We sell battery toys for children and want a remote-controlled humanoid robot dressed as an astronaut, with a round helmet, for indoor play on floors and short carpet.
The hand-held remote is a separate product. This request covers the robot alone.

1. Volume: 100,000 robots a year.
2. Height: 41 cm standing. Mass: no more than 1.1 kg, so that a child can carry it.
3. It drives forwards and backwards and turns on the spot. On a level floor it makes at least 0.1 m/s. Its legs must appear to take part.
4. It stands without falling on a surface that slopes 8 degrees in any direction.
5. Under its own power it turns its head at least 40 degrees to each side and swings each arm through at least 90 degrees.
6. A child can bend each elbow by hand through at least 70 degrees, and it stays where it is put. The hands need not grip.
7. A child will hold the head or an arm while it moves, or force it round. Nothing may break, and everything must work normally afterwards.
8. A steady pull of 70 N on one leg must not part it from the body.
9. A blocked drive must not damage its gears or overheat its motor.
10. It takes commands from our 2.4 GHz remote and also reacts to a hand moved in front of it. It has lit eyes and sound.
11. Nominal supply 3.7 V, rechargeable, for one hour of play. It charges from a USB-A socket and draws no more than 0.5 A.
12. The battery can be reached only with a tool, and the screws must stay with the cover, as EN IEC 62115 asks.

---

**Moving without walking**

The brief wants travel, turning and legs that take part. It does not ask for balance. A true step puts the whole weight over one foot. At the 1.1 kg limit and with the feet 77 mm apart, the standing hip must hold 10.8 N × 38.5 mm = 0.42 N m, and each leg needs several motors. Stiff legs on wheels are simplest, but look like a statue being pushed. I put a drive in each foot and leave hips, knees and ankles passive. Both feet together glide, opposed they spin, and alternate pulses scissor the legs.

Each foot has two wheels 30 mm ahead of the hip line and a roller 39 mm behind it. The wheels carry about three fifths of the weight. The roller is bare acetal, so it slides sideways in a spin.

The passive legs must keep the soles flat and the body upright. A link in each leg hangs from the pelvis, 12 mm ahead of the hip, and ends in the foot. The knee pin runs in a slot of this link, slanted 32 degrees, so a hip swing of 10 degrees each way flexes the knee by about 5. A rocker in the pelvis makes the thighs swing oppositely, and a spring behind each ankle takes up the play.

**Foot drives**

I take a size 130 brushed motor, 13,000 rpm at 3.7 V, and four spur stages of 32 to 10 teeth, 105 to 1. That gives 124 rpm, and on a 26 mm tyre 0.17 m/s without load.

- Need: 0.9 kg with a tenth of its weight as carpet drag, on an 8 degree slope, asks about 2.1 N, or 1.05 N × 13 mm = 0.014 N m per foot.
- Rated output: 0.0007 N m × 105 × 0.9⁴ = 0.048 N m.
- Blocked: the controller holds each motor to 0.75 A, which gives 0.087 N m at the axle. On the last gear's 8 mm pitch radius that is 11 N, about 21 MPa in a 3.5 mm face at a form factor of 0.3, about a third of acetal's yield strength of some 60. The motor then heats with 0.75² × 1.95 ohm = 1.1 W.

A slip clutch would do the same without software, but it would have to fit among wheels, gears and ankle. For the gears the dependence on firmware stays open: should it fail, the last teeth see about 27 N, or 52 MPa, until the motor's fuse trips, so the bridges need a current limit in hardware. For heat, too, firmware is not enough: without it and a fuse, a stalled motor draws 3.7 V / 1.95 ohm = 1.9 A and makes 7 W in a closed foot, and the cell's 2 A fuse lets that pass. So each of the three motors has its own resettable fuse on the main board, of about 0.3 ohm, which holds 0.5 A and trips at 1 A. Driving up the slope takes about 0.25 A a motor. On a cell down to 3.3 V, a stalled motor that has warmed to 2.3 ohm still draws 3.3 / 2.6 = 1.3 A, which a 0.75 A fuse, tripping at 1.5 A, would let pass. A long block at the controller's 0.75 A may trip the fuse too; it closes again as it cools with the motor off. Before release it must be seen to cut off a stalled motor before the foot gets hot.

The wheels sit on a 3 mm steel hexagon, whose flats carry the torque. Acetal journals on it run in the ABS gear case and motor plate.

**One motor for head and arms**

Separate motors for head and arms would allow free gestures. That makes five motors, and all loaded to their limit they would draw 5 × 0.75 = 3.75 A, more than the 3 A I can expect from a small cell. One torso motor brings the total to three and 2.25 A. The price is that head and arms always move together.

Five stages, 587 to 1, turn two meshing cranks of 7.2 mm radius at 22 rpm. A rod from one crank to a 10 mm lever turns the neck 46 degrees each way. A rod could also rock an arm, but for 103 degrees its lever would be 9.2 mm long and the rod would push at only 38 degrees to it at the ends. The shoulder axes also rise 15 degrees outward, so the rod would need ball joints. Instead each crank moves a sliding plate, whose rack turns a 17-tooth shoulder pinion through 103 degrees.

Between each pinion or lever and its hub I put face teeth pressed together by a spring. They slip at about 0.12 N m in a shoulder and 0.055 in the neck. An arm of about 74 g, level, with its weight some 75 mm out, needs 0.054 N m. There are 17 ridges, as many as pinion teeth. An arm forced out of step meets its stop in the next stroke and clicks back. The head has stops at 50 degrees, which save its wires.

With all three clutches slipping, the cranks need at most about 0.27 N m. The motor gives 0.24 rated and 0.44 at the current limit, so the clutches give way first. They also hold the last teeth to about 19 N, where the current limit alone would allow 31 N.

The controller must know where a gesture ends. A cam under the left crank presses a microswitch when the face looks ahead and the arms hang.

**Elbows set by hand**

A friction joint loosens with wear, so I use notches every 20 degrees and an acetal leaf that presses into them. I estimate 0.07 N m per click against 0.015 N m from the forearm's weight. Two pegs in arc slots end the travel at 0 and 80 degrees.

**Shells and hips**

At 100,000 a year every plastic piece that we make ourselves is injection moulded. Shells are ABS, mostly 2 mm thick, with sides drafted 2.5 degrees. Torso and shoulder caps split front and back; legs, arms, pelvis and helmet split left and right. Hub flanges, arm necks and wrists are trapped as their shells close. Gears, sliders, links and hubs are acetal, visor and chest window polycarbonate, tyres TPE.

Both thighs turn on one 6 mm steel axle, kept by a washer and M3 screw at each end. A 70 N pull acts 13 mm out from the pelvis: 910 N mm over 21.2 mm³ is 43 MPa. A 30 N sideways push at the foot is harder on it, 30 × 165 / 21.2 = 233 MPa, still elastic in drawn steel, which yields near 400.

The torso closes round the pelvis's neck, between a seat and a flange, so the waist needs no screws.

**Power, boards and wires**

The cell is a bought 1.2 Ah pouch, rated 3 A steady, in a bay in the back. Its cover has two captive screws. A 2 A resettable fuse and the main switch are in its supply. The main board in the back carries radio, charger, sound and the motors' bridges and fuses. A chest board senses a hand by infrared through a dark window, and a face board lights the eyes behind the visor. The speaker is in the back of the helmet.

One pair of wires runs down each leg past the pivots, and a six-core ribbon passes through the neck hub. Loops let the back stand 60 mm open while the motor and chest leads are plugged in. At the hips the pairs are laid into notches, so no plug has to be threaded through the pelvis.

**Order of building**

Gearboxes, legs, arms, clutches and boards are built aside. The torso front lies face down and takes window, button, chest board, drive, shoulder clutches and then the pelvis with its legs. The back closes it with six screws. Cell, neck, helmet and arms follow. For service, the same six screws open the torso.

**Check against the brief**

1. Volume: moulded pieces and bought motors, pins and screws suit it; mould cavities and assembly time are still to be worked out.
2. Height: met, 411 mm. Mass: about 900 g by estimate, to be weighed.
3. Speed: met by calculation, 0.17 m/s free and about 0.13 at rated torque. Turning, leg motion and driving on carpet, where the soles stand only 2 mm off the floor, are to be tested.
4. Slope: to be tested. With the centre of mass about 180 mm up, it tips back at 13 degrees, sideways at about 16 and forward onto its toes at about 9. Both arms raised level shift the weight forward by 2 × 0.074 × 75 / 0.9 = 12 mm and leave about 5 degrees; the toes, 2 mm off the floor, must then catch it, and at some 80 mm ahead of the hips they reach far enough.
5. Head and arms: met, 46 degrees each way and 103 degrees.
6. Elbows: range met, 80 degrees. Holding is to be tested.
7. Forced limbs: shoulders and neck slip, but only as far as their stops, and an elbow forced past its end loads its two stop pegs; the strength of stops and pegs is to be worked out, and all to be tested over many cycles.
8. Leg pull: the axle meets it. The shelf that holds the pelvis sees an estimated 32 MPa and has a sharp root, where ABS, yielding at about 40, may crack: its root must be rounded and the shelf thickened. A pull at the foot also runs through the 3 mm knee and ankle pins, so the whole leg is then to be tested.
9. Blocked drive: in the feet the gears pass on paper, but only while the firmware works. How hot a motor gets at a lasting 1.1 W in the closed foot isn't shown, and must be measured; a current limit in hardware must be added and tried on a first board, and so must the motor fuses, with the limit switched off. In the torso, 19 N on the last teeth is about 36 MPa while all clutches slip, so that train is to be tested, and its last teeth widened if they suffer.
10. Remote, hand sensing, eyes and sound: provided; ranges to be tested.
11. Supply: 3.7 V, met. Charging: 0.28 A, met. One hour allows 1.2 A on average; all motors at their rating with sound draw 1.8 A, which gives 40 minutes. Mixed play is to be tested; if it averages over 1.2 A, a larger cell is needed.
12. Battery access: designed in; the standard's tests are to be run.

Two more weak spots remain. The waist has about 0.15 mm of play, no more than the moulds' tolerance, so I leave the pelvis's seat steel-safe and fit it on first shots. The home switch is pressed only about 0.3 mm past its switching point, so the height of its cam must be fitted in the same way.

design.py (build123d, millimetres) builds the pieces and their assembly, and ends with product, the parts list, where each made piece names the folder of its shop programs. Its other words: bodies: what moves as one, the first standing still; joins: how the copies of a body hold; joints: a tree, each at 0 in the pose drawn; stops: copies that meet at the end of a range; loops: pins that close a linkage; couples: gears, screws, belts and cables; followers: pushed along until they touch; rolls: how it runs on the floor; springs: their two ends; cables: drawn only; order: each copy with the way it comes from, and how far; show: about six seconds of the product at work; along: threaded on before the wire is fixed; bends: pressed aside as the other moves; yearly: how many are made in a year; spec: the ratings, loads, sizes and flows of such a product; drives: what moves each axis; tools: tool points with their payload. Part 1 of 4:

FILE: design.py
"""Remote-controlled toy humanoid, 41 cm, with an astronaut's helmet. Its left is +x, it faces -y."""

import functools
import math
from itertools import accumulate

from build123d import *


# ---------------------------------------------------------------- general sizes
WALL = 2.0  # all shells
LEAN = math.tan(math.radians(2.5))  # draft of the shells' sides
END_LEAN = math.tan(math.radians(1.5))  # draft of their ends
SHUT_OFF = -3.2  # degrees; an opening widens so toward the seam, where core and cavity meet in it
CEMENT = 0.08  # gap under a cemented panel
PEG = 2.4  # pegs of the panels
BOSS, PILOT, WELL, TUBE, WELL_FLOOR, SCREW_HOLE = 5.2, 2.08, 5.4, 8.2, 1.6, 2.8  # for 2.6 mm tapping screws
PILOT_DEEP = 19
SMALL_BOSS, SMALL_PILOT, SMALL_HOLE = 4.4, 1.6, 2.2  # for 2 mm tapping screws
SEAT_PLAY, BORE_PLAY = 0.05, 0.15  # of a steel pin in a fixed seat and in a running bore
PIN, PIN_BOSS = 3, 6.4  # ISO 2338 leg pins
PIN_SEAT, PIN_BORE = PIN + SEAT_PLAY, PIN + BORE_PLAY
GROOVE, GROOVE_DEEP = 0.6, 0.35  # panel lines

# ---------------------------------------------------------------- axes, as (y, z)
LEG_X = 38.5  # middle of each leg
HIP, KNEE, ANKLE = (0, 165), (-7, 99), (7, 29)
HIP_SWING, KNEE_SWING, ANKLE_SWING, LINK_SWING = 10, 5.1, 5.5, 7.5  # each way; the last three follow from the first
LINK_AHEAD = 12  # the leg link hangs upright, this far ahead of the hip
LINK_TOP, LINK_FOOT = (HIP[0] - LINK_AHEAD, HIP[1]), (HIP[0] - LINK_AHEAD, ANKLE[1])
KNEE_SLOT, KNEE_TRAVEL = -32, 3.9  # the knee pin slides in a slot of the link; at this slant the knee flexes just so that the sole stays level
SHOULDER_X, SHOULDER_Z, SPLAY = 47.5, 271, 15  # the shoulder axes rise outward
ARM_X = 20  # middle of the arm, along the shoulder axis
ELBOW, ELBOW_SWING = (-6.5, -54.5), 80
SHOULDER_BACK, SHOULDER_STOPS = -16, (-18, 89)  # the stroke's rear end; the stops, which keep the hands off the helmet


# ---------------------------------------------------------------- sculpted shapes
def polar(centre, radius, angle):
    return centre[0] + radius * math.cos(math.radians(angle)), centre[1] + radius * math.sin(math.radians(angle))


def heading(a, b):
    return math.degrees(math.atan2(b[1] - a[1], b[0] - a[0]))


def rect(u0, u1, v0, v1, r=0):
    return [(u0, v0, r), (u1, v0, r), (u1, v1, r), (u0, v1, r)]


def both_sides(half):
    """A symmetric outline from its +u half."""
    return [*half, *((-p[0], *p[1:]) for p in reversed(half) if p[0])]


def band(path, width):
    """The outline of a strip along a path."""
    turns = [heading(path[max(k - 1, 0)], path[min(k + 1, len(path) - 1)]) for k in range(len(path))]
    return [polar(p, width / 2, t - 90) for p, t in zip(path, turns)] + [polar(p, width / 2, t + 90) for p, t in zip(path, turns)][::-1]


def faceted(front, back, *corners):
    """A half section from rim to rim: two drafted sides that rise to the first and last depth, and (u, depth) corners between them."""
    first, *inner, last = corners
    return [(front, 0), (front + LEAN * first, first), *zip(inner[::2], inner[1::2]), (back - LEAN * last, last), (back, 0)]


def chamfered(front, back, depth, front_u, front_d, back_u, back_d):
    """A half section with a crowned face and a chamfer at each edge."""
    return faceted(front, back, depth - front_d, front + front_u, depth - 0.4, (front + front_u + back - back_u) / 2, depth + 0.1, back - back_u, depth - 0.4, depth - back_d)


def barrel(width, side, u1, d1, u2, d2):
    """A symmetric half section: side, cheek and crowned middle."""
    return faceted(-width, width, side, -u1, d1, -u2, d2, 0, d2 + 0.6, u2, d2, u1, d1, side)


def egg(front, back, depth, widest, front_n, back_n):
    """Control points of a half oval; n is 2 for an ellipse and more for a fuller one."""
    mid, points = front + (back - front) * widest, []
    for k in range(1, 12):
        c, s = math.cos(k * math.pi / 12), math.sin(k * math.pi / 12)
        n, reach = (front_n, front - mid) if c > 0 else (back_n, back - mid)
        points.append((mid + 1.011 * reach * abs(c) ** (2 / n), 1.011 * depth * s ** (2 / n)))
    return [(front, 0), (front + LEAN * points[0][1] / 3, points[0][1] / 3), *points, (back - LEAN * points[-1][1] / 3, points[-1][1] / 3), (back, 0)]


class Form:
    """A sculpted body: rows of (place, sizes of the section), joined by curves that never overshoot them.
    blend rounds the section's corners (None: they are control points); along is the axis of the rows; open_start leaves the first end open; coved rounds the inside corner of its floor."""

    def __init__(self, section, rows, blend=2.5, along="v", open_start=False, step=3.0, coved=False):
        self.section, self.rows, self.blend, self.along, self.open_start, self.coved = section, rows, blend, along, open_start, coved
        self.start, self.end = rows[0][0], rows[-1][0]
        steps = [math.hypot(b[0] - a[0], max(abs(q - p) for p, q in zip(a[1:], b[1:]))) for a, b in zip(rows, rows[1:])]
        rates = [[(q - p) / h for p, q in zip(a, b)] for a, b, h in zip(rows, rows[1:], steps)]
        slopes = [rates[0], *([2 * p * q / (p + q) if p * q > 0 else 0 for p, q in zip(a, b)] for a, b in zip(rates, rates[1:])), rates[-1]]
        run, self.count, self.fine = [0, *accumulate(steps)], min(max(round(sum(steps) / step), 8), 44), []
        for i in range(8 * self.count + 1):
            s = run[-1] * i / (8 * self.count)
            k = max(j for j in range(len(steps)) if run[j] <= s)
            t, h = (s - run[k]) / steps[k], steps[k]
            row = [(1 + 2 * t) * (1 - t) ** 2 * a + t * (1 - t) ** 2 * h * p + t * t * (3 - 2 * t) * b + t * t * (t - 1) * h * q for a, b, p, q in zip(rows[k], rows[k + 1], slopes[k], slopes[k + 1])]
            self.fine.append((row[0], section(*row[1:])))

    def corners(self, place):
        place = min(max(place, self.start), self.end)
        (a, low), (b, high) = next((p, q) for p, q in zip(self.fine, self.fine[1:]) if q[0] >= place - 1e-9)
        t = (place - a) / (b - a)
        return [Vector(p[0] + (q[0] - p[0]) * t, p[1] + (q[1] - p[1]) * t) for p, q in zip(low, high)]

    def inset(self, place, wall):
        """The section's corners, one wall further in (or out, if it is negative), measured square to the surface."""
        here = self.corners(place)
        if not wall:
            return here
        normals = [Vector((b - a).Y, -(b - a).X).normalized() for a, b in zip(here, here[1:])]
        near = [(wall * math.cos(t), self.corners(place + abs(wall) * math.sin(t))) for t in (k * math.pi / 14 for k in range(-6, 7))]
        out = []
        for k, p in enumerate(here):
            a, b = normals[max(k - 1, 0)], normals[min(k, len(normals) - 1)]
            along_a, along_b = ((max if wall > 0 else min)(reach + (other[k] - p).dot(n) for reach, other in near) for n in (a, b))
            mean, turn = a + b, a - b
            out.append(p + mean * ((along_a + along_b) / mean.dot(mean)) + turn * ((along_a - along_b) / (turn.dot(turn) + 0.15)))
        for order, way in ((range(len(out) // 2), 1), (range(len(out) - 1, len(out) // 2, -1), -1)):  # the draft holds inside too
            for k in order:
                least = out[k].X + way * max(0.8 * LEAN * (out[k + way].Y - out[k].Y), 0.02)
                if way * (out[k + way].X - least) < 0:
                    out[k + way] = Vector(least, out[k + way].Y)
        return out

    def sections(self, wall):
        """(place, control points) of each section of the loft; they run on past the parting."""
        first, last = self.start + (-1 if self.open_start and wall else wall), self.end - wall
        for place, _ in self.fine[::8]:
            place = first + (place - self.start) * (last - first) / (self.end - self.start)
            p = self.inset(place, wall)
            past = 1.5 + 0.3 * wall if wall >= 0 else 1.5 - 0.2 * wall + 0.9
            ends = [Vector(q.X + way * LEAN * (past + q.Y), -past) for q, way in ((p[0], -1), (p[-1], 1))]
            p = [ends[0], *p[1:-1], ends[1]]
            if self.blend:
                cut = lambda a, b: a + (b - a).normalized() * min(self.blend, (b - a).length / 3)
                p = [p[0], cut(p[0], p[1]), *(q for a, b, c in zip(p, p[1:], p[2:]) for q in (cut(b, a), b, cut(b, c))), cut(p[-1], p[-2]), p[-1]]
            yield place, p


class Gem:
    """A faceted body: an outline that rises from the depth foot to its facets, each the plane through three (u, v, depth) corners, and to a sculpted crown, if it has one."""

    def __init__(self, outline, *facets, crown=None, foot=10, draft=2):
        self.outline, self.facets, self.crown, self.foot, self.draft = outline, facets, crown, foot, draft

    def __call__(self, h, wall):
        h = Half(h.plane, h.side)
        body = h.prism(self.outline, max(p[2] for facet in self.facets for p in facet) + 4, self.foot - wall / 2, -self.draft, -wall)
        if self.crown:
            body &= h.form(self.crown, wall)
        for facet in self.facets:
            body = h.under(body, facet, wall)
        return body


def opposite(points):
    return [(-p[0], *p[1:]) for p in points]


def pair(*facets):
    """Facets, and their fellows on the other side."""
    return [*facets, *map(opposite, facets)]


class Half:
    """One side of a parting plane. (u, v) lie in the plane, depth runs out along the pull. grow makes every feature that much larger."""

    def __init__(self, plane, side=1, grow=0.0):
        self.plane, self.side, self.grow = plane, side, grow
        self.pull = plane.z_dir * side

    def point(self, u, v, depth):
        return self.plane.origin + self.plane.x_dir * u + self.plane.y_dir * v + self.pull * depth

    def seat(self, spot, depth, way=1):
        """The place of a screw, washer or pin whose +z points out along the pull."""
        return Plane(self.point(*spot, depth), x_dir=self.plane.x_dir, z_dir=self.pull * way).location

    def wire(self, outline, depth, grow):
        p = [Vector(q[0], q[1]) for q in outline]
        hand = math.copysign(1, sum(a.cross(b).Z for a, b in zip(p, p[1:] + p[:1])))
        corners, at = [], lambda q: self.point(q.X, q.Y, depth)
        for k, here in enumerate(p):
            a, b = (here - p[k - 1]).normalized(), (p[(k + 1) % len(p)] - here).normalized()
            bend = math.atan2(a.cross(b).Z, a.dot(b))
            here += Vector(a.Y + b.Y, -a.X - b.X) * (hand * grow / (1 + a.dot(b)))
            if len(outline[k]) > 2 and outline[k][2]:
                r = max(outline[k][2] + grow * math.copysign(1, bend * hand), 0.1)
                leg = r * math.tan(abs(bend) / 2)
                corners.append((here - a * leg, here + (b - a).normalized() * (r / math.cos(bend / 2) - r), here + b * leg))
            else:
                corners.append((here,))
        edges = []
        for c, following in zip(corners, corners[1:] + corners[:1]):
            edges += [Edge.make_three_point_arc(*map(at, c))] * (len(c) > 1) if len(c) > 1 else []
            edges.append(Edge.make_line(at(c[-1]), at(following[0])))
        return Wire(edges)

    def prism(self, outline, start, end, draft=-1.0, grow=0.0):
        """An outline of (u, v) or (u, v, corner radius), true to size at start; it narrows toward end by draft, or widens if that is negative."""
        more, grow = math.copysign(self.grow, end - start), grow + self.grow
        lean = abs(end - start) * math.tan(math.radians(draft))
        first = self.wire(outline, start - more, grow)
        if not draft:
            return Solid.extrude(Face(first), self.pull * (end - start + 2 * more))
        return Solid.make_loft([first, self.wire(outline, end + more, grow - lean)], ruled=True)

    def rod(self, spot, diameter, start, end, draft=-0.7):
        """A round feature, with its draft as for prism."""
        way, r, long = math.copysign(1, end - start), diameter / 2 + self.grow, abs(end - start) + 2 * self.grow
        base = Plane(self.point(*spot, start - way * self.grow), x_dir=self.plane.x_dir + self.plane.y_dir * 0.3, z_dir=self.pull * way)
        return Solid.make_cone(r, r - long * math.tan(math.radians(draft)), long, base) if draft else Solid.make_cylinder(r, long, base)

    def beyond(self, depth=0.0):
        """All that lies on the far side of the parting."""
        return Solid.extrude(Face(self.wire(rect(-500, 500, -500, 500), depth, 0)), self.pull * -300)

    def form(self, form, wall=0.0):
        """The body of a form, or the room one wall inside it. A gem, or a function that puts several together, is a form too."""
        if callable(form):
            return form(self, wall)
        wires, curves, zone = [], [], (form.end - form.start) / 4
        for place, p in form.sections(wall):
            tilt = END_LEAN * (max(1 - (place - form.start - wall) / zone, 0) - max(1 - (form.end - wall - place) / zone, 0))
            points = [self.point(*((q.X, place + tilt * q.Y) if form.along == "v" else (place + tilt * q.Y, q.X)), q.Y) for q in p]
            knots = [0] * 3 + list(range(len(p) - 2)) + [len(p) - 3] * 3
            curves.append(Edge.make_bspline(points, knots, 3))
            wires.append(Wire([curves[-1], Edge.make_line(points[-1], points[0])]))
        body = Solid.make_loft(wires)
        if form.coved and wall >= WALL:
            return body.fillet(wall / 2, [body.edges().sort_by_distance(curves[0] @ 0.5)[0]])
        return body

    def under(self, body, facet, wall=0.0):
        """What lies one wall under the plane through three (u, v, depth) corners."""
        a, b, c = (self.point(*p) for p in facet)
        normal = (b - a).cross(c - a).normalized()
        normal *= math.copysign(1, normal.dot(self.pull))
        return body.split(Plane(a - normal * wall, z_dir=normal), Keep.BOTTOM)

    def pillow(self, outline, start, end, radius, draft=1.5, grow=0.0):
        """A prism whose far edge is rounded."""
        body = self.prism(outline, start, end, draft, grow)
        return body.fillet(radius, body.faces().sort_by(Axis(self.plane.origin, self.pull * (end - start)))[-1].edges())

    def depth(self, body, spot):
        """How far out a body's surface lies at a spot."""
        hits = body.find_intersection_points(Axis(self.point(*spot, 0), self.pull))
        return max((p - self.plane.origin).dot(self.pull) for p, _ in hits)

    # A shell screw goes down a well in one half into a boss of the other; the boss nests 1 mm in the well's end, which locates the halves.
    def bosses(self, spots, meet=0.0):
        return [self.rod(s, BOSS, meet, 50) - self.rod(s, PILOT + 0.02, meet - 1, meet + PILOT_DEEP, 0.7) for s in spots]

    def tubes(self, spots, meet=0.0, end=50, nest=1.0):
        return [self.rod(s, TUBE, -meet - nest, end, -0.8) for s in spots]

    def wells(self, spots, meet=0.0):
        return [self.rod(s, WELL, WELL_FLOOR - meet, 55, -0.8) for s in spots]

    def nests(self, spots, meet=0.0):
        return [c for s in spots for c in (self.rod(s, BOSS + 0.2, -meet, -meet - 1.5, -5), self.rod(s, SCREW_HOLE, -meet - 0.5, 2 - meet, 0))]


def cut(*tools):
    add(list(tools), mode=Mode.SUBTRACT)


def turned(profile, plane=Plane.XY):
    """A solid of revolution about the plane's z, from (radius, height) corners."""
    return Solid.revolve(Face(Wire.make_polygon([plane.from_local_coords((r, 0, z)) for r, z in profile])), 360, Axis(plane.origin, plane.z_dir))


def panel(h, form, outline, thick, pegs, draft=10, floor=0, holes=()):
    """A coloured panel that follows a shell's surface, with two pegs into it."""
    seat = h.form(form, -CEMENT)
    depths = [h.depth(seat, p) for p in pegs]
    middle = sum(depths) / len(depths)
    with BuildPart() as part:
        add(h.form(form, -thick))
        add(h.prism(outline, middle - 14, middle + 10, draft, 14 * math.tan(math.radians(draft))), mode=Mode.INTERSECT)
        cut(seat, h.beyond(floor), *holes)
        add([h.rod(p, PEG, d - 3, d + 5, 0) & h.form(form, -thick / 2) for p, d in zip(pegs, depths)])
    return part.part


def other_hand(piece):
    return mirror(piece, Plane.YZ)


OUTER, INNER = Half(Plane.YZ), Half(Plane.YZ, -1)  # (u, v) = (y, z)
FRONT, BACK = Half(Plane.XZ), Half(Plane.XZ, -1)  # (u, v) = (x, z)
UP, UNDER = Half(Plane.XY), Half(Plane.XY, -1)
O = (0, 0)

# ---------------------------------------------------------------- feet; the leg's pieces have x = 0 on its seam
SOLE, LEG_MEET = 2, 7  # above the floor; bosses and wells meet this far into the outer half
LAST = Form(  # y, half width, top of the side, half width of the top, its height there, height on the seam
    lambda w, side, top_w, edge, top: [(SOLE, 0), (SOLE + LEAN * (w - 2) / 2, w - 2), (SOLE + 3.5, w), (side, w - 0.045 * side), (edge, top_w), (top, 0)],
    [(-88, 31.3, 9.5, 28, 12, 13.5), (-78, 31.3, 14, 28, 18.3, 20), (-66, 31.3, 22, 28, 27.3, 29.2), (-56, 31.3, 26, 28, 33.6, 35.4), (-41, 31.3, 27, 27.5, 36.4, 38.3),
     (-14, 31, 25.5, 25, 36.8, 38.3), (8, 31, 25, 24, 36, 37.5), (26, 31, 25, 24, 35.5, 37), (38, 28, 22, 21, 32, 33.5), (47, 22, 17, 16, 25, 26.5), (51, 11, 14, 7, 20, 21)],
    along="u", blend=2, step=4.4)
TOE_FACETS = [[(-83, SOLE, 0), (-82, SOLE, 13), (-79, 19, 0)], [(-82, SOLE, 13), (-79.3, SOLE, 23), (-78, 19, 12)], [(-79.3, SOLE, 23), (-71, SOLE, 31.5), (-75.6, 19, 20.5)]]
FLANK, TERRACE, TERRACE_TOP = [(-41, 35.5, 25.3), (-60, 29.5, 24.8), (-41, 15, 34)], 1.8, 0.4  # the toe cap's sloping side; each terrace lies this much further in, and lower
TERRACES = [[(-69, 45), (-68.5, 19.5, 3), (-65, 14, 3), (-56, 16.5, 9), (-46, 16, 9), (-34, 19.5), (-3, 19.5), (-3, 45)],
            [(-62.5, 46), (-61.5, 25.5, 2), (-58.5, 22.3, 2), (-49, 25.5, 9), (-39, 24.5, 9), (-6, 26), (-6, 46)]]  # they end behind the ankle boss
ANKLE_D, ANKLE_IN, ANKLE_OUT = 36, 21.3, 31.3  # the bosses that fork round the shin
AXLE, TYRE_D, RIM_D, WHEEL_W, WHEEL_X = (-30, 13), 26, 20, 5, 17.8  # the driven wheels carry three fifths of the weight
ROLLER, ROLLER_D, ROLLER_W = (39, 7), 14, 12  # far enough back for a slope of 10 degrees
TOE_SCREWS = [(-71.5, 10.2)]
CASE_SCREWS, EAR = [(-49, 10.2), (32, 23)], 2.9  # they pass through the motor plate's ears
INSTEP = Plane((0, -48.5, 36.6), x_dir=(1, 0, 0), z_dir=(0, -math.sin(math.radians(13)), math.cos(math.radians(13))))
HOOD = Form(lambda w, d: [(-w, 0), (-w + 0.28 * d, d - 0.5), (0, d), (w - 0.28 * d, d - 0.5), (w, 0)],
            [(-7.5, 11.5, 3), (-5, 12.5, 5.6), (0, 13.5, 8), (4, 14.2, 8.8), (7, 14.5, 8.6)], blend=1.5)


HOOD_SEAT = both_sides([(11.3, -9), (12.7, -5), (13.7, 0), (14.6, 5), (14.6, 10)])
SHIN_WAY = [(-40.3, -2), (-39.2, 16.6), (-31.5, ANKLE_IN), (26.5, ANKLE_IN), (29.3, 18.3), (30.5, -2)]  # (y, depth) of the opening, which hugs the shin
LINK_HUB, LINK_PIN_END = 15, 23  # half lengths of the link's hub and of its pin's seat


def foot_form(h, wall):
    """The last, cut to a square toe and to sloping flanks that fall back in terraces."""
    body = h.form(LAST, wall)
    for facet in (*TOE_FACETS, FLANK):
        body = h.under(body, facet, wall)
    for k, outline in enumerate(TERRACES, 1):
        body -= h.prism(outline, -4, 40, -1, wall) - h.under(h.form(LAST, wall + k * TERRACE_TOP), FLANK, wall + k * TERRACE)
    return body


def foot_openings(h):
    hood, up = Half(INSTEP, 1, h.grow), Half(Plane.XY, 1, h.grow)
    return [up.prism([(h.side * depth, y) for y, depth in SHIN_WAY], 29, 62, 0),
            h.prism(rect(AXLE[0] - 11, AXLE[0] + 11, -3, 5.5), WHEEL_X + WHEEL_W + 0.8, -2, SHUT_OFF),
            h.prism(rect(ROLLER[0] - 7.4, ROLLER[0] + 7.4, -3, 5.2), ROLLER_W / 2 + 0.4, -2, SHUT_OFF),
            hood.rod(O, 3.2, 1, -4, 0)]


def foot_rooms(h):
    return [h.rod(ANKLE, ANKLE_D - 2 * WALL, ANKLE_OUT - WALL, 15, -1)]


def foot_pockets(h):
    return h.wells(CASE_SCREWS, -EAR) + h.wells(TOE_SCREWS, LEG_MEET) if h.side < 0 else []


@functools.cache
def foot_half(h):
    pad = [INSTEP.from_local_coords((0, y, z)) for y, z in ((-7.8, -0.02), (9, -0.02), (9, -1.8), (-7.8, -1.8))]
    ribs = [h.rod(ANKLE, PIN_BOSS + 1, ANKLE_IN, 40),
            h.rod(ROLLER, PIN_BOSS, ROLLER_W / 2 + 0.4, 40) - h.rod(ROLLER, PIN_SEAT, 23, 0) - h.rod(ROLLER, 2.4, 22, 41, 0.7)]
    ribs += [h.prism(rect(AXLE[0] - 16, AXLE[0] + 11, TYRE_D + 0.9, TYRE_D + 2.1), 0, 40, -0.5)]  # a guard over the wheels and the gear case
    ribs += h.bosses(CASE_SCREWS, EAR) + h.bosses(TOE_SCREWS, LEG_MEET) if h.side > 0 else h.tubes(CASE_SCREWS, -EAR, nest=0) + h.tubes(TOE_SCREWS, LEG_MEET)
    with BuildPart() as foot:
        add(h.form(foot_form))
        add([h.rod(ANKLE, ANKLE_D, ANKLE_OUT, ANKLE_IN - 1, -1), h.prism([(p.Y, p.Z) for p in pad], -0.5, 14.8, 0.5) & Half(INSTEP).prism(HOOD_SEAT, 1, -4, 0)])
        cut(h.form(foot_form, WALL).fuse(*foot_rooms(h)).cut(*ribs), h.beyond())
        cut(*foot_openings(h), h.rod(ANKLE, PIN_SEAT, 28.6, 10), h.rod(ANKLE, PIN_SEAT, 28, 40, 0))
        add(h.rod(LINK_FOOT, PIN_BOSS, LINK_HUB + 0.3, 40) & h.form(foot_form, WALL / 2))
        cut(h.rod(LINK_FOOT, PIN_SEAT, LINK_PIN_END, 0))
        if h.side < 0:
            add(h.tubes(TOE_SCREWS, LEG_MEET, end=1))
            cut(*foot_pockets(h), *h.nests(TOE_SCREWS, LEG_MEET), *(h.rod(s, SCREW_HOLE, 0, 8, 0) for s in CASE_SCREWS))
    return foot.part


def make_left_foot_outer():
    return foot_half(OUTER)


def make_left_foot_inner():
    return foot_half(INNER)


def make_right_foot_outer():
    return other_hand(foot_half(OUTER))


def make_right_foot_inner():
    return other_hand(foot_half(INNER))


def make_instep_panel():
    with BuildPart() as hood:
        add(UP.form(HOOD))
        cut(UP.form(HOOD, 1.6), UP.beyond())
        cut(UP.prism(rect(-GROOVE / 3, GROOVE / 3, -10, 10), -1, 10, -0.5) - UP.form(HOOD, GROOVE_DEEP))  # the foot's seam runs on over it
        add(UP.rod(O, 3, -3, 7.2, 0))
    return hood.part


def make_ankle_cap():
    with BuildPart() as cap:
        with BuildSketch(Plane.XZ):
            Polygon((0, -3.5), (1.2, -3.5), (1.45, -3), (1.5, 1), (13.6, 1), (14, 0), (16.5, 0), (16.4, 1), (15.2, 2.6), (12, 2.6), (11.4, 2.2), (0, 2.2), align=None)
        revolve(axis=Axis.Z)
    return cap.part


# ---------------------------------------------------------------- shins
SHIN_TOP, KNEE_D, KNEE_IN, KNEE_OUT, TONGUE = 95.5, 30, 20, 26, 13
SHIN = Form(  # z, front, back, half width of the front face, at the front corner, at the calf; how round the back is
    lambda front, back, face, corner, calf, blunt: faceted(front, back, face, front + 7, corner, front + 0.62 * (back - front), calf, back - 3 - 5 * blunt, calf - 4.5 * blunt, calf - 2 - 11 * blunt),
    [(34.5, -38, 28, 15.8, 20.3, 20.1, 0.1), (40, -38.2, 28, 16, 20.5, 20.3, 0.15), (48, -37.5, 29, 17, 22.5, 24, 0.6), (56, -36.5, 29, 16.5, 22.5, 26.5, 1), (68, -36, 27, 15.5, 21, 26.5, 1),
     (78, -39, 23, 16, 21.2, 25, 1), (87.5, -43, 17.5, 17, 22.5, 23, 1), (90, -42, 16.5, 17, 22.2, 22.7, 1), (SHIN_TOP, -37, 14.5, 16, 20.5, 22, 1)],
    open_start=True, step=2.5)
SHIN_SCREWS = [(-22, 53), (16, 64), (7, 82)]
THIGH_LOW = 101
LEG_SPRING = (6.4, 0.8, 10.8, 13.2)  # outer, wire, fitted, free: 11 N
# A spring behind each ankle holds link, pins and rocker on one side of their play, up to 0.2 g. The two work against each other through the rocker, and centre the legs.
ANKLE_SPRING = (ANKLE[0] + 12, 29.8)  # its seat on the motor plate


def spring_seat(h, x, y, z, back):
    """A shelf for the end of a spring at depth x, between two webs that reach to back."""
    r, way = LEG_SPRING[0] / 2 + 0.2, math.copysign(1, z - back)
    shelf = h.prism(rect(y - r - 1.2, y + r + 1.2, back, z + 1.1 * way), x - r - 0.5, 30, -0.5)
    return shelf.cut(h.prism(rect(y - r, y + r, z, z + 5 * way), x + r, x - 6.5, -0.6), h.prism(rect(y - r, y + r, back - 2 * way, z - 1.8 * way), x - 6.5, 31, 0.5))


def shin_openings(h):
    return [h.prism(rect(-34.5, 0, SHIN_TOP - 2.7, 105), TONGUE + 0.6, -2, SHUT_OFF), h.prism(rect(KNEE[0] - 15.4, KNEE[0] + 15.4, SHIN_TOP - 2.8, 118), KNEE_IN, -2, SHUT_OFF)]


def shin_rooms(h):
    return [h.rod(KNEE, KNEE_D - 2 * WALL - 0.1, KNEE_OUT - WALL, 10, -1)]


def shin_pockets(h):
    return [h.rod(ANKLE, ANKLE_D + 1.6, ANKLE_IN - 0.8, 40, -1), *(h.wells(SHIN_SCREWS, LEG_MEET) if h.side < 0 else [])]


@functools.cache
def shin_half(h):
    cheek = ANKLE_IN - 0.8
    ribs = [h.rod(ANKLE, ANKLE_D + 5.6, cheek - WALL, 40, -1), h.rod(KNEE, PIN_BOSS, KNEE_IN, 40), *(h.bosses(SHIN_SCREWS, LEG_MEET) if h.side > 0 else h.tubes(SHIN_SCREWS, LEG_MEET))]
    ribs += [spring_seat(h, 0, ANKLE_SPRING[0], ANKLE_SPRING[1] + LEG_SPRING[2], 46)]
    lug = [(ANKLE[0] - 4.4, 23.7, 5), (ANKLE[0] + 4.6, 23.7, 5), (ANKLE[0] + 6.8, 36), (ANKLE[0] + 5, 41), (ANKLE[0] - 12, 41), (ANKLE[0] - 7.2, 34)]
    with BuildPart() as shin:
        add(h.form(SHIN))
        add(turned([(0, 13), (KNEE_D / 2 + 0.1, 13), (KNEE_D / 2 - 0.1, KNEE_OUT - 1), (KNEE_D / 2 - 1.2, KNEE_OUT), (8, KNEE_OUT), (7.5, KNEE_OUT - 0.5), (5.5, KNEE_OUT - 0.5), (5, KNEE_OUT), (0, KNEE_OUT)], Plane(h.seat(KNEE, 0))))  # knee disc
        cut(h.form(SHIN, WALL).fuse(*shin_rooms(h)).cut(*ribs), h.beyond())
        add([h.prism(lug, cheek + 1, cheek - WALL - 0.2, 0), h.rod(ANKLE, PIN_BOSS, 17, cheek - 1)])  # ankle bearing
        cut(*shin_openings(h), h.rod(KNEE, PIN_SEAT, 10, 23, 0), h.rod(ANKLE, PIN_BORE, cheek + 0.5, 0))
        if h.side < 0:
            add(h.tubes(SHIN_SCREWS, LEG_MEET, end=1))
        cut(*shin_pockets(h), *(h.nests(SHIN_SCREWS, LEG_MEET) if h.side < 0 else []))
    return shin.part


def make_left_shin_outer():
    return shin_half(OUTER)


def make_left_shin_inner():
    return shin_half(INNER)


def make_right_shin_outer():
    return other_hand(shin_half(OUTER))


def make_right_shin_inner():
    return other_hand(shin_half(INNER))


# ---------------------------------------------------------------- thighs
THIGH_IN = 12.5  # the flat that faces the pelvis
THIGH_ROWS = [  # z, front, back, outer depth, inner depth
    (THIGH_LOW, -37, 12.5, 21, 21.5), (104, -38, 13, 22, 23.5), (112, -37, 14.5, 22.5, 24), (128, -33.5, 17.5, 21, 24), (134, -32, 18.5, 20.2, 22.3), (140, -30, 19.5, 19.4, 21.3),
    (148.5, -27.5, 20, 18, THIGH_IN), (156, -24.5, 20, 16.8, THIGH_IN), (165, -21, 19.5, 15.3, THIGH_IN), (174, -17, 16, 13.3, THIGH_IN), (179.5, -11.5, 11.5, 10.5, THIGH_IN), (182, -7, 7, 7.5, THIGH_IN - 1)]
THIGH = {1: Form(lambda f, b, d: chamfered(f, b, d, 0.13 * (b - f), 0.22 * d, 0.17 * (b - f), 0.35 * d), [r[:4] for r in THIGH_ROWS], blend=2, coved=True),
         -1: Form(lambda f, b, d: chamfered(f, b, d, 0.55 * d - 4.2, 0.4 * d - 2.3, 0.5 * d - 3.6, 0.5 * d - 3.6), [(*r[:3], r[4]) for r in THIGH_ROWS], blend=2, coved=True)}
THIGH_TONGUE = [(-32.5, 104), (-31, 88, 3), (4.5, 88, 5), (7.3, 97), (7.3, 104)]
THIGH_SCREWS = [(8, 152), (6, 124), (-27.8, 112)]
THIGH_PANEL, THIGH_PANEL_PEGS = [(-24, 110, 2), (-16, 117, 3), (6, 119, 4), (10, 150, 8), (8, 173, 4), (-9, 174, 4), (-19, 148, 8)], [(-6, 130), (-4, 150)]
HIP_AXLE, LINK_AXLE, HIP_AXLE_L, HIP_BOSS = 6, 5, 95, 10  # two steel axles of one length run through the pelvis into both thighs
HIP_END, HIP_RECESS = HIP_AXLE_L / 2 - LEG_X, 9.6  # how far they reach into the outer half; room for the washer
HIP_THREAD, HIP_THREAD_L, HIP_DRILL, HIP_DRILL_L, HIP_SPOT, HIP_CHAMFER = 3, 8.5, 2.5, 10.5, 3.4, 0.5  # M3 in each end
FINGER, BALL = (12, HIP[1]), 4.2  # where the rocker's finger enters the thigh
HIP_WIRES, PLUG_WAY = (-3, 175.5), 5.2  # the thigh's window passes a two-way PH plug, 5.8 x 4.5
LINK_W, LINK_T, LINK_SLEEVE, LINK_PAD = 8, 4, 8, 7.6


def thigh_rooms(h):
    return [h.pillow([(-32.5, 106), *THIGH_TONGUE[1:-1], (7.3, 106)], -3, TONGUE - 1.8, 0.9, 1, -1.5)]


def thigh_openings(h):
    return [h.prism(rect(-27, 1.5, 84, 93), 5, -2, SHUT_OFF)]  # for the link and the wires


def thigh_pockets(h):
    pockets = [h.rod(KNEE, KNEE_D + 1.6, KNEE_IN - 0.6, 40, -1)]
    return pockets + (h.wells(THIGH_SCREWS, LEG_MEET) if h.side < 0 else [h.rod(HIP, HIP_RECESS, HIP_END - 0.15, 30)])  # the hip screw lies under the panel


@functools.cache
def thigh_half(h):
    ribs = [h.rod(KNEE, KNEE_D + 5.6, KNEE_IN - 0.6 - WALL, 40, -1), h.rod(KNEE, PIN_BOSS, 6, 40), h.rod(HIP, HIP_BOSS, 0.3, 30)]
    bore, (y, z) = HIP_AXLE + BORE_PLAY, LINK_TOP
    if h.side > 0:
        ribs += [*h.bosses(THIGH_SCREWS, LEG_MEET), h.prism(rect(y - 1, y + 1, z - 6, z + 6), HIP_END + 0.3, 30, -0.5)]  # the rib keeps link and axle in place
        ribs += [h.rod(HIP, HIP_RECESS + 3.4, HIP_END - WALL, 30)]
        holes = [h.rod(HIP, bore, HIP_END, -1, -0.55), *(h.rod(p, PEG + 0.15, 10, 30, 0) for p in THIGH_PANEL_PEGS)]
    else:
        stop = LINK_AHEAD * math.sin(math.radians(HIP_SWING)) + LINK_SLEEVE / 2 + 0.02  # this slot holds the link's sleeve in view for the axle, and its ends are the hip's stops
        slot, face = rect(y - LINK_SLEEVE / 2 - 0.15, y + LINK_SLEEVE / 2 + 0.35, z - stop, z + stop, 3.5), THIGH_IN - 0.6 * WALL
        ribs += [*h.tubes(THIGH_SCREWS, LEG_MEET), h.prism(slot, 5, 30, -0.7, 1.6)]
        holes = [h.prism(slot, face, 0, -0.55), h.prism(slot, face, 20, -0.55), h.prism(slot, 5.9, 4.9, -30), h.rod(HIP, bore, face, -1, -0.55), h.rod(HIP, bore, face, THIGH_IN + 0.5, -30),
                 h.prism(rect(FINGER[0] - 3, FINGER[0] + 3, HIP[1] - BALL / 2 - 0.08, HIP[1] + BALL / 2 + 0.08, 1), 8, 20, 0),
                 h.prism(rect(HIP_WIRES[0] - 4.5, HIP_WIRES[0] + 5, HIP_WIRES[1] - PLUG_WAY / 2, HIP_WIRES[1] + PLUG_WAY / 2, 1), 6, 20, 0), *h.nests(THIGH_SCREWS, LEG_MEET)]
    with BuildPart() as thigh:
        add(h.form(THIGH[h.side]))
        add([h.prism(THIGH_TONGUE, TONGUE, -1), h.rod(KNEE, PIN_BOSS - 0.2, KNEE_IN, TONGUE - 1)])
        cut(h.form(THIGH[h.side], WALL).fuse(*thigh_rooms(h)).cut(*ribs), h.beyond())
        if h.side < 0:
            add(h.tubes(THIGH_SCREWS, LEG_MEET, end=1))
        cut(*thigh_openings(h), *thigh_pockets(h), h.rod(KNEE, PIN_BORE, KNEE_IN, 0), *holes)
    return thigh.part


def make_left_thigh_outer():
    return thigh_half(OUTER)


def make_left_thigh_inner():
    return thigh_half(INNER)


def make_right_thigh_outer():
    return other_hand(thigh_half(OUTER))


def make_right_thigh_inner():
    return other_hand(thigh_half(INNER))


@functools.cache
def make_left_thigh_panel():
    return panel(OUTER, THIGH[1], THIGH_PANEL, 3.4, THIGH_PANEL_PEGS, holes=[OUTER.rod(HIP, 3.6, 10, 25)])  # a driver reaches the hip screw


def make_right_thigh_panel():
    return other_hand(make_left_thigh_panel())


def make_leg_link():
    """It runs from the pelvis to the foot, and its slot guides the knee pin: so knee and ankle flex as the hip swings."""
    with BuildPart() as link:
        with BuildSketch(Plane.YZ):
            Polygon(*band([LINK_TOP, LINK_FOOT], LINK_W), align=None)
            with Locations(KNEE):
                SlotCenterToCenter(2 * KNEE_TRAVEL, LINK_PAD, rotation=KNEE_SLOT)
            Polygon((LINK_TOP[0], KNEE[1] + 20), (LINK_TOP[0], KNEE[1] - 14), polar(KNEE, KNEE_TRAVEL + 1.5, KNEE_SLOT - 28), polar(KNEE, KNEE_TRAVEL + 3, KNEE_SLOT + 28), align=None)
            with Locations(KNEE):
                SlotCenterToCenter(2 * KNEE_TRAVEL, PIN_BORE, rotation=KNEE_SLOT, mode=Mode.SUBTRACT)
        extrude(amount=LINK_T / 2, both=True)
        for h in (OUTER, INNER):  # the long hub keeps it in the middle of the foot
            add([h.rod(LINK_TOP, LINK_SLEEVE, HIP_END, 0, -0.55), h.rod(LINK_FOOT, 6.4, 0, LINK_HUB, 0.6)])
        for h in (OUTER, INNER):  # a funnel leads the axle in
            cut(h.rod(LINK_TOP, LINK_AXLE + BORE_PLAY, 0, HIP_END + 1, -0.55), h.rod(LINK_TOP, LINK_AXLE, HIP_END - 1.2, HIP_END + 0.1, -30), h.rod(LINK_FOOT, PIN_BORE, 0, LINK_HUB + 1, -0.55))
    return link.part


def make_hip_axle():
    r, end, drill, tap = HIP_AXLE / 2, HIP_AXLE_L / 2, HIP_DRILL / 2, HIP_THREAD / 2
    half = [(r, end - HIP_CHAMFER), (r - HIP_CHAMFER, end), (HIP_SPOT / 2, end), (tap, end - HIP_SPOT / 2 + tap), (tap, end - HIP_THREAD_L), (drill, end - HIP_THREAD_L),
            (drill, end - HIP_DRILL_L), (0, end - HIP_DRILL_L - drill / math.tan(math.radians(59)))]
    with BuildPart() as axle:
        with BuildSketch(Plane.XZ):
            Polygon(*half, *((u, -v) for u, v in reversed(half)), align=None)
        revolve(axis=Axis.Z)
    return axle.part


# ---------------------------------------------------------------- pelvis
PELVIS_W, WAIST = LEG_X - THIGH_IN - 0.5, 183  # WAIST: the torso's underside
PELVIS = Form(lambda f, b, d: faceted(f, b, d - 2, f + 2, d, b - 2, d, d - 2),
              [(145, -11, 12, 18.5), (147, -15, 16, 20.5), (153, -17, 19, PELVIS_W), (165, -17, 19, PELVIS_W), (WAIST - 0.1, -17, 19, PELVIS_W)], blend=1.5, step=2.6)
PELVIS_SCREWS = [(-5, 154), (10.5, 174.5)]
PELVIS_NECK, PELVIS_FLANGE = (17, 11), WAIST + WALL + 0.5  # half sizes in x and y; underside of the flange
PELVIS_SEAT, SEAT_W = both_sides([(16, WAIST - 1), (16, WAIST - 0.2), (14.8, WAIST + 0.25)]), 16  # the torso stands on it, before and behind the neck; its edges lead the halves in
WAIST_SHELF = both_sides([(0, WAIST + 0.4), (24, WAIST + 0.2), (24, PELVIS_FLANGE - 0.25)])  # the front's floor across the codpiece's hollow, between seat and flange; it follows the seat's draft
ROCKER_ARM, ROCKER_JOURNAL = LEG_X - THIGH_IN + 1, 5
GUTTER = (21.3, 24.8)  # the leg's wires are laid into notches in the pelvis's corner and the torso's seam


def pelvis_openings(h):
    across = Half(Plane.XZ, -1, h.grow)
    return [h.prism(rect(-PELVIS_NECK[1] + WALL, PELVIS_NECK[1] - WALL, WAIST - 2.9, WAIST + 8), PELVIS_NECK[0] - WALL, -2),  # wire way
            across.rod((0, HIP[1]), ROCKER_JOURNAL + 0.25, 4, 22, 0)]


def pelvis_pockets(h):
    return h.wells(PELVIS_SCREWS, LEG_MEET) if h.side > 0 else []


def pelvis_gutter(h):
    return h.prism(rect(HIP_WIRES[0] - 2.5, 2.5, HIP_WIRES[1] - 2.5, WAIST + 1), GUTTER[0], 30)


def pelvis_half(h):
    y = FINGER[0]
    ribs = [h.prism(rect(y - 5.4, y - 3.8, HIP[1] - 4.5, HIP[1] + 3.9), 0, 30, -0.5),  # the rocker's front bearing
            h.rod(HIP, HIP_BOSS - 0.4, PELVIS_W - 7, 30), h.rod(LINK_TOP, LINK_AXLE + 3.6, PELVIS_W - 6, 30), *(h.tubes(PELVIS_SCREWS, LEG_MEET) if h.side > 0 else h.bosses(PELVIS_SCREWS, LEG_MEET))]
    with BuildPart() as pelvis:
        add(h.form(PELVIS))
        add([h.rod(LINK_TOP, LINK_AXLE + 2.6, PELVIS_W - 0.05, PELVIS_W - 4), h.prism(PELVIS_SEAT, 0, SEAT_W, 0.5),
             h.prism(rect(-PELVIS_NECK[1], PELVIS_NECK[1], WAIST - 2, PELVIS_FLANGE + 1), PELVIS_NECK[0], -1, -0.5),
             h.prism(rect(-PELVIS_NECK[1] - 3, PELVIS_NECK[1] + 3, PELVIS_FLANGE + 0.15, PELVIS_FLANGE + 2), PELVIS_NECK[0] + 3, -1, -0.5)])
        cut(h.form(PELVIS, WALL).cut(*ribs), h.beyond())
        if h.side > 0:
            add(h.tubes(PELVIS_SCREWS, LEG_MEET, end=1))
            cut(*h.nests(PELVIS_SCREWS, LEG_MEET))
        cut(*pelvis_pockets(h), pelvis_gutter(h), *pelvis_openings(h), h.prism(rect(y - 2.6, y + 2.6, HIP[1] - 5, HIP[1] + 5, 1), 21, 30, 0))
        for spot, axle in ((HIP, HIP_AXLE), (LINK_TOP, LINK_AXLE)):
            cut(h.rod(spot, axle + SEAT_PLAY, PELVIS_W - 3, 30, 0), h.rod(spot, axle + SEAT_PLAY, PELVIS_W - 3, -1, -0.55))
    return pelvis.part


def make_pelvis_left():
    return pelvis_half(OUTER)


def make_pelvis_right():
    return pelvis_half(INNER)


def make_hip_rocker():
    """A see-saw whose ball fingers swing the thighs oppositely. If both legs are forced one way, its tapered arms bend until the hips' stops take over."""
    neck, end = ROCKER_ARM - 3, ROCKER_ARM - 0.5
    arm = both_sides([(3, 3.5), (neck, 1.6), (end, 1.6), (end, -1.6), (neck, -1.6), (3, -3.5)])
    taper = both_sides([(3, -2.1), (neck, -1.4), (ROCKER_ARM + 1, -1.4), (ROCKER_ARM + 1, 1.4), (neck, 1.4), (3, 2.1)])
    with BuildPart() as rocker:
        with BuildSketch():
            Polygon(*arm, align=None)
        extrude(amount=4, both=True)
        add(FRONT.prism(taper, -6, 6, 0), mode=Mode.INTERSECT)
        with Locations((ROCKER_ARM, 0), (-ROCKER_ARM, 0)):
            Sphere(BALL / 2)
        add([UP.rod(O, 7.4, 0, 4.7, 1), UP.rod(O, 7.4, 0, -3.5, 1), UP.rod(O, ROCKER_JOURNAL, -5.6, 6.8, 0)])
        cut(UP.rod(O, 2.4, -7, 8, 0))
    return rocker.part


# ---------------------------------------------------------------- gear trains; all axes along z
MODULE, PINION_Z, WHEEL_Z, CRANK_Z, SHIFT, BACKLASH = 0.5, 10, 32, 56, 0.25, 0.08
STAGE = MODULE * (PINION_Z + WHEEL_Z) / 2
FIRST_LEVEL, LEVEL, FACE, STEP_H = 0.5, 2.5, 2, 4.9  # wheel k lies at FIRST_LEVEL + k LEVEL above the motor plate
LAST_FACE = 3.5  # the last stage bears the most
DECK, CASE_WALL, GEAR_ROOM = 2.2, 1.4, 8.9
GEAR_PIN, GEAR_PIN_L, PIN_SUNK = 2, 12, 1.3  # ISO 2338
MOTOR_D, MOTOR_FLATS, MOTOR_L, MOTOR_SHAFT, MOTOR_SHAFT_L, MOTOR_BOSS = 20.1, 15.1, 25, 2, 9, 6.1  # size 130
MOTOR_POST = 13.6
HEX, HEX_TIGHT, HEX_DEEP, JOURNAL = 3, 0.06, 3.8, 5.6  # the wheels' hexagon axle, whose flats carry the torque; it bottoms in the wheels
AXLE_L, AXLE_TIP, AXLE_TAPER, LEAD_IN = 2 * (WHEEL_X + HEX_DEEP), 2.5, 30, 0.7
TIP_ROOM = 0.4  # between a wheel's teeth and the next gear's boss

FOOT_ROOM, FOOT_GEARS_V = 12.1, 15  # foot: x is forward, y is up
FOOT_AXLE = (-AXLE[0], AXLE[1])
FOOT_GEARS = [(FOOT_AXLE[0] - math.sqrt(STAGE**2 - (FOOT_GEARS_V - AXLE[1]) ** 2) - k * STAGE, FOOT_GEARS_V) for k in (3, 2, 1, 0)] + [FOOT_AXLE]  # motor first
FOOT_BOX_SCREWS = [(38.5, 21), (-20.6, 25.3)]
FOOT_RATIO = (WHEEL_Z / PINION_Z) ** 4  # 105: 124 rpm and 0.17 m/s without load

TORSO_ROOM, TORSO_BOX_Z = 14.6, 236
CRANK_X, CRANK_Y, CRANK_R, CRANK_PIN, CRANK_DISC = MODULE * CRANK_Z / 2, -10, 7.2, 4.4, 20
CRANKS = {1: (CRANK_X, CRANK_Y), -1: (-CRANK_X, CRANK_Y)}
TORSO_GEARS = [CRANKS[1]]
for reach, angle in ((MODULE * ((CRANK_Z + PINION_Z) / 2 + SHIFT), 75), (STAGE, 165), (STAGE, 180), (STAGE, 180), (STAGE, 250)):
    TORSO_GEARS.insert(0, polar(TORSO_GEARS[0], reach, angle))  # motor first
TORSO_BOX_SCREWS = [(29.5, 9), (-26, 12), (0, -23.8)]
TORSO_RATIO = FOOT_RATIO * CRANK_Z / PINION_Z  # 587: 22 rpm
DECK_TOP = TORSO_BOX_Z + TORSO_ROOM + DECK
BOX_W, BOX_TAB = 36.2, 8  # half width of the motor plate, and of its tabs

RACK_MODULE, RACK_PLAY, SHOULDER_TEETH, PINION_AT = 1, 0.2, 17, 13  # PINION_AT: in from the shoulder's face
RACK_R = RACK_MODULE * SHOULDER_TEETH / 2
SLOT_LEAN = 20  # the sliders' slots lean, so that the arms hang while the face looks ahead
STROKE = CRANK_R / math.cos(math.radians(SLOT_LEAN))  # each way
SHOULDER_SWING = math.degrees(2 * STROKE / RACK_R)  # 103
SLIDER_T, SLIDER_FRONT, SLIDER_OUT, KEEL_X, KEEL_W, KEEL = 2.5, -18, 39, 33, 2.8, (-16, 10)
LEVER_R, LEVER_PIN, LEVER_PIN_L, ROD_T = 10, 4, 11, 2.2
ROD_L = math.sqrt(CRANK_X**2 + CRANK_Y**2 - LEVER_R**2 + CRANK_R**2)
ROD_Z = DECK_TOP + SLIDER_T + 0.3


def corner(a, b, facing):
    """The angle between the sides a and b of a triangle."""
    return math.degrees(math.acos((a**2 + b**2 - facing**2) / (2 * a * b)))


# The pose follows from the left crank; the right one meshes with it, and lags by a tooth and a half.
CRANK_ANGLE, CRANK_LAG = {1: 103.0}, 1.5 * 360 / CRANK_Z
CRANK_ANGLE[-1] = 180 - CRANK_ANGLE[1] + CRANK_LAG
CRANK_PINS = {s: polar(CRANKS[s], CRANK_R, CRANK_ANGLE[s]) for s in (1, -1)}
SLIDE = {s: STROKE * math.sin(math.radians(CRANK_ANGLE[s] + s * SLOT_LEAN)) for s in (1, -1)}
ARM_POSE = {s: SHOULDER_BACK + math.degrees((STROKE - SLIDE[s]) / RACK_R) for s in (1, -1)}
LEVER_ANGLE = heading(O, CRANK_PINS[1]) + corner(math.hypot(*CRANK_PINS[1]), LEVER_R, ROD_L)
NECK_SWING = math.degrees(math.asin(CRANK_R / LEVER_R))  # 46 each way
LEVER_MIDDLE = heading(CRANKS[1], O) - math.degrees(math.asin(math.sqrt(LEVER_R**2 - CRANK_R**2) / math.hypot(*CRANKS[1]))) - 90
HEAD_POSE = LEVER_ANGLE - LEVER_MIDDLE

# Home: the face looks ahead and both arms hang. There a cam under the left crank presses a microswitch, and every gesture ends.
LEVER_HOME = polar(O, LEVER_R, LEVER_MIDDLE)
HOME_ANGLE = heading(CRANKS[1], LEVER_HOME) - corner(math.dist(CRANKS[1], LEVER_HOME), CRANK_R, ROD_L)  # 35

HOME_L, HOME_H, HOME_T = 12.8, 6.5, 5.8  # the switch's case
HOME_BELOW, HOME_PRESSED = 1.5, 6.1  # its holes above its foot; its lever above them, midway in the overtravel
HOME_SPOT, CAM_R = (CRANK_X - 5.2, CRANK_Y - 6.8), (6.1, 7.7)
CAM_H = FIRST_LEVEL + 4 * LEVEL - HOME_BELOW - HOME_PRESSED


def gear_outline(teeth, module=MODULE, shift=0.0):
    """Involute teeth of 20 degrees, each flank an arc; one tooth points along +x."""
    pitch, base = module * teeth / 2, module * teeth / 2 * math.cos(math.radians(20))
    root, tip = pitch - (1.25 - shift) * module, pitch + (1 + min(shift, 0.1)) * module
    involute = lambda r: math.tan(a := math.acos(min(base / r, 1))) - a
    half = lambda r: math.degrees((math.pi / 2 + 2 * shift * math.tan(math.radians(20)) - BACKLASH / 2 / module) / teeth + involute(pitch) - involute(r))
    edges, radii = [], (root, max(base, (root + tip) / 2), tip)
    for k in range(teeth):
        rise, fall = ([polar(O, r, 360 * k / teeth + way * half(r)) for r in radii] for way in (-1, 1))
        edges += [Edge.make_three_point_arc(*rise), Edge.make_line(rise[2], fall[2]), Edge.make_three_point_arc(*fall[::-1]), Edge.make_line(fall[0], polar(O, root, 360 * (k + 1) / teeth - half(root)))]
    return Face(Wire(edges))


def mesh_angles(centres, teeth, angle):
    """How each gear of a train is turned, from the last one back to the motor, so that teeth stand in gaps."""
    angles = [angle]
    for k in range(len(centres) - 1, 0, -1):
        line, wheel = heading(centres[k], centres[k - 1]), teeth if k == len(centres) - 1 else WHEEL_Z
        angles.insert(0, line + 180 - (angles[0] - line) * wheel / PINION_Z + 180 / PINION_Z)
    return angles


def make_motor_pinion():
    with BuildPart() as pinion:
        extrude(gear_outline(PINION_Z, shift=SHIFT), 4)
        with BuildSketch():  # the shaft crushes three ribs, which grip whatever the bore's scatter
            Circle(MOTOR_SHAFT / 2 - 0.02)
            with PolarLocations(MOTOR_SHAFT / 2 + 0.2, 3):
                Circle(0.3, mode=Mode.SUBTRACT)
        extrude(amount=4, mode=Mode.SUBTRACT)
    return pinion.part


def cluster_gear(height):
    with BuildPart() as gear:
        extrude(gear_outline(WHEEL_Z, shift=-SHIFT), FACE)
        extrude(gear_outline(PINION_Z, shift=SHIFT), height)
        Hole((GEAR_PIN + 0.12) / 2)
    return gear.part


def make_step_gear():
    return cluster_gear(STEP_H)


def make_last_gear():
    return cluster_gear(STEP_H - FACE + LAST_FACE)


def hexagon(across):
    return [polar(O, across / math.sqrt(3), 60 * k) for k in range(6)]


def hex_bore(mouth, end):
    """A tight hexagon with a funnel at its mouth."""
    way = math.copysign(1, end - mouth)
    return [UP.prism(hexagon(HEX - HEX_TIGHT), mouth - way, end, 0), UP.rod(O, HEX - 0.1, mouth + way * LEAD_IN, mouth - way * 0.1, -AXLE_TAPER)]


def make_axle_gear():
    low = FIRST_LEVEL + 3 * LEVEL
    with BuildPart() as gear:
        extrude(Pos(0, 0, low) * gear_outline(WHEEL_Z, shift=-SHIFT), LAST_FACE)
        add([UP.rod(O, JOURNAL + 1, low + 1, FOOT_ROOM - 0.2, 0), UP.rod(O, JOURNAL, low + 1, FOOT_ROOM + DECK, 0)])
        cut(*hex_bore(low, 15))
    return gear.part


def make_axle_bush():
    with BuildPart() as bush:
        add([UP.rod(O, JOURNAL, -DECK, 0.5, 0), UP.rod(O, JOURNAL + 1.6, 0.15, 1.8, 0)])
        cut(*hex_bore(1.8, -3))
    return bush.part


def make_wheel_axle():
    with BuildPart() as axle:
        with BuildSketch():
            RegularPolygon(HEX / 2, 6, major_radius=False)
        extrude(amount=AXLE_L / 2, both=True)
        shoulder = AXLE_L / 2 - (HEX - AXLE_TIP / 2) / math.tan(math.radians(AXLE_TAPER))
        add(turned([(0, -AXLE_L / 2), (AXLE_TIP / 2, -AXLE_L / 2), (HEX, -shoulder), (HEX, shoulder), (AXLE_TIP / 2, AXLE_L / 2), (0, AXLE_L / 2)]), mode=Mode.INTERSECT)
    return axle.part


RIM_BARB = 1.3  # the place of a ring that bites into the stretched tyre


def make_wheel():
    with BuildPart() as wheel:
        with BuildSketch(Plane.XZ):
            Polygon((0, 0), (RIM_D / 2 - 0.1, 0), (RIM_D / 2 + 0.4, RIM_BARB), (RIM_D / 2, RIM_BARB + 0.3), (RIM_D / 2 - 0.06, WHEEL_W), (RIM_D / 2 - 1.5, WHEEL_W), (RIM_D / 2 - 1.6, 1.6), (3.4, 1.6), (3.3, WHEEL_W), (0, WHEEL_W), align=None)
        revolve(axis=Axis.Z)
        cut(*hex_bore(0, HEX_DEEP))
    return wheel.part


def make_tyre():
    with BuildPart() as tyre:
        Cylinder(TYRE_D / 2, WHEEL_W - 0.2, align=(Align.CENTER, Align.CENTER, Align.MIN))
        fillet(tyre.edges().filter_by(GeomType.CIRCLE), 0.8)
        Hole(RIM_D / 2 - 0.4)
    return tyre.part


def make_heel_roller():
    """Slippery, so that it slides sideways when the robot spins."""
    r, w, bore = ROLLER_D / 2, ROLLER_W / 2, PIN_BORE / 2 + 0.02
    half = [(r - 0.1, w - 0.8), (r - 0.6, w - 0.2), (r - 1.6, w - 0.2), (r - 1.7, 0.9), (3.1, 0.9), (3, w), (bore + 0.08, w)]
    with BuildPart() as roller:
        with BuildSketch(Plane.XZ):
            Polygon((r, 0), *half, (bore, 0), *((u, -v) for u, v in reversed(half)), align=None)
        revolve(axis=Axis.Z)
    return roller.part


def motor_outline(centre, play):
    """The pocket for the can, with its two flats."""
    w, h = MOTOR_D / 2 + play, MOTOR_FLATS / 2 + play
    return UP.rod(centre, 2 * w, -DECK, -DECK - 7, -0.7) & UP.prism(rect(centre[0] - w - 2, centre[0] + w + 2, centre[1] - h, centre[1] + h), -DECK, -DECK - 7, -0.7)


def motor_posts(motor):
    return [(motor[0] + s * MOTOR_POST, motor[1]) for s in (1, -1)]


def motor_side(motor):
    """Cradle and clamp posts, under a motor plate."""
    x, y = motor
    cradle = UP.prism(rect(x - MOTOR_D / 2 - 1.5, x + MOTOR_D / 2 + 1.5, y - MOTOR_FLATS / 2 - 1.5, y + MOTOR_FLATS / 2 + 1.5, 7), -DECK - 6, -1)
    posts = [UP.rod(p, SMALL_BOSS - 0.4, -DECK - MOTOR_L, -1) - UP.rod(p, SMALL_PILOT + 0.02, -DECK - MOTOR_L - 1, -DECK - MOTOR_L + 9, 0.7) for p in motor_posts(motor)]
    webs = [UP.prism(rect(x + s * (MOTOR_D / 2 + 1), x + s * MOTOR_POST, y - 1.1, y + 1.1), -DECK - 5.5, -1) for s in (1, -1)]
    return [cradle - motor_outline(motor, 0.05), *posts, *webs]


def pin_feet(gears, room):
    """The pins climb with their gears: the first is sunk in the plate, the last in the deck."""
    return [k * (room + 2 * PIN_SUNK - GEAR_PIN_L - 0.2) / (len(gears) - 1) - PIN_SUNK for k in range(len(gears))]


def plate_seats(gears, room):
    """Bosses that carry the step gears, each hollowed where the wheel before it passes, and the holes for their pins."""
    tops, tip = [FIRST_LEVEL + k * LEVEL - 0.15 for k in range(len(gears))], MODULE * (WHEEL_Z / 2 + 1 - SHIFT)
    bosses = [UP.rod(g, 4.05, top, -0.5, -0.55) for g, top in zip(gears, tops)]
    bosses[1:] = [boss - UP.rod(g, 2 * (tip + TIP_ROOM), top - 0.2, top + LEVEL + 1, -0.55) for boss, g, top in zip(bosses[1:], gears, tops)]
    return bosses, [UP.rod(g, GEAR_PIN + 0.02, foot, top + 1, -0.55) for g, top, foot in zip(gears, tops, pin_feet(gears, room))]


def case_seats(gears, room):
    ends = [FIRST_LEVEL + k * LEVEL + STEP_H + 0.15 for k in range(len(gears) - 1)] + [room - 0.05]
    return [UP.rod(g, 4.2, end, room + 0.5) for g, end in zip(gears, ends)], [UP.rod(g, GEAR_PIN + 0.02, foot + GEAR_PIN_L + 0.2, end - 1) for g, end, foot in zip(gears, ends, pin_feet(gears, room))]


def case_bosses(spots, room, draft):
    return [UP.rod(s, SMALL_BOSS, 0, room + DECK, draft) for s in spots], [UP.rod(s, SMALL_PILOT + 0.02, -1, 7, 0.7) for s in spots]


def foot_case_outline(grow):
    front, back = FOOT_GEARS[-1], FOOT_GEARS[0]
    r = GEAR_ROOM + grow
    return [(front[0] + r, front[1] - r, r - 0.6), (front[0] + r, back[1] + r, r - 0.6), (back[0] - r + 2, back[1] + r, grow + 1), (back[0] - r + 2, back[1] - r, r - 1), (front[0] - 9, back[1] - r), (front[0] - 5.5, front[1] - r)]


def make_foot_gear_case():
    gears = FOOT_GEARS[1:4]
    (seats, pin_holes), (bosses, pilots) = case_seats(gears, FOOT_ROOM), case_bosses(FOOT_BOX_SCREWS, FOOT_ROOM, 0.7)
    with BuildPart() as case:
        add(UP.prism(foot_case_outline(CASE_WALL), 0, FOOT_ROOM + DECK, 0.7))
        cut(UP.pillow(foot_case_outline(0), -1, FOOT_ROOM, CASE_WALL / 2, 0.7, 0.02))
        add(seats + bosses)
        cut(*pin_holes, *pilots, UP.rod(FOOT_AXLE, JOURNAL + 0.2, 0, 20, 0))
    return case.part
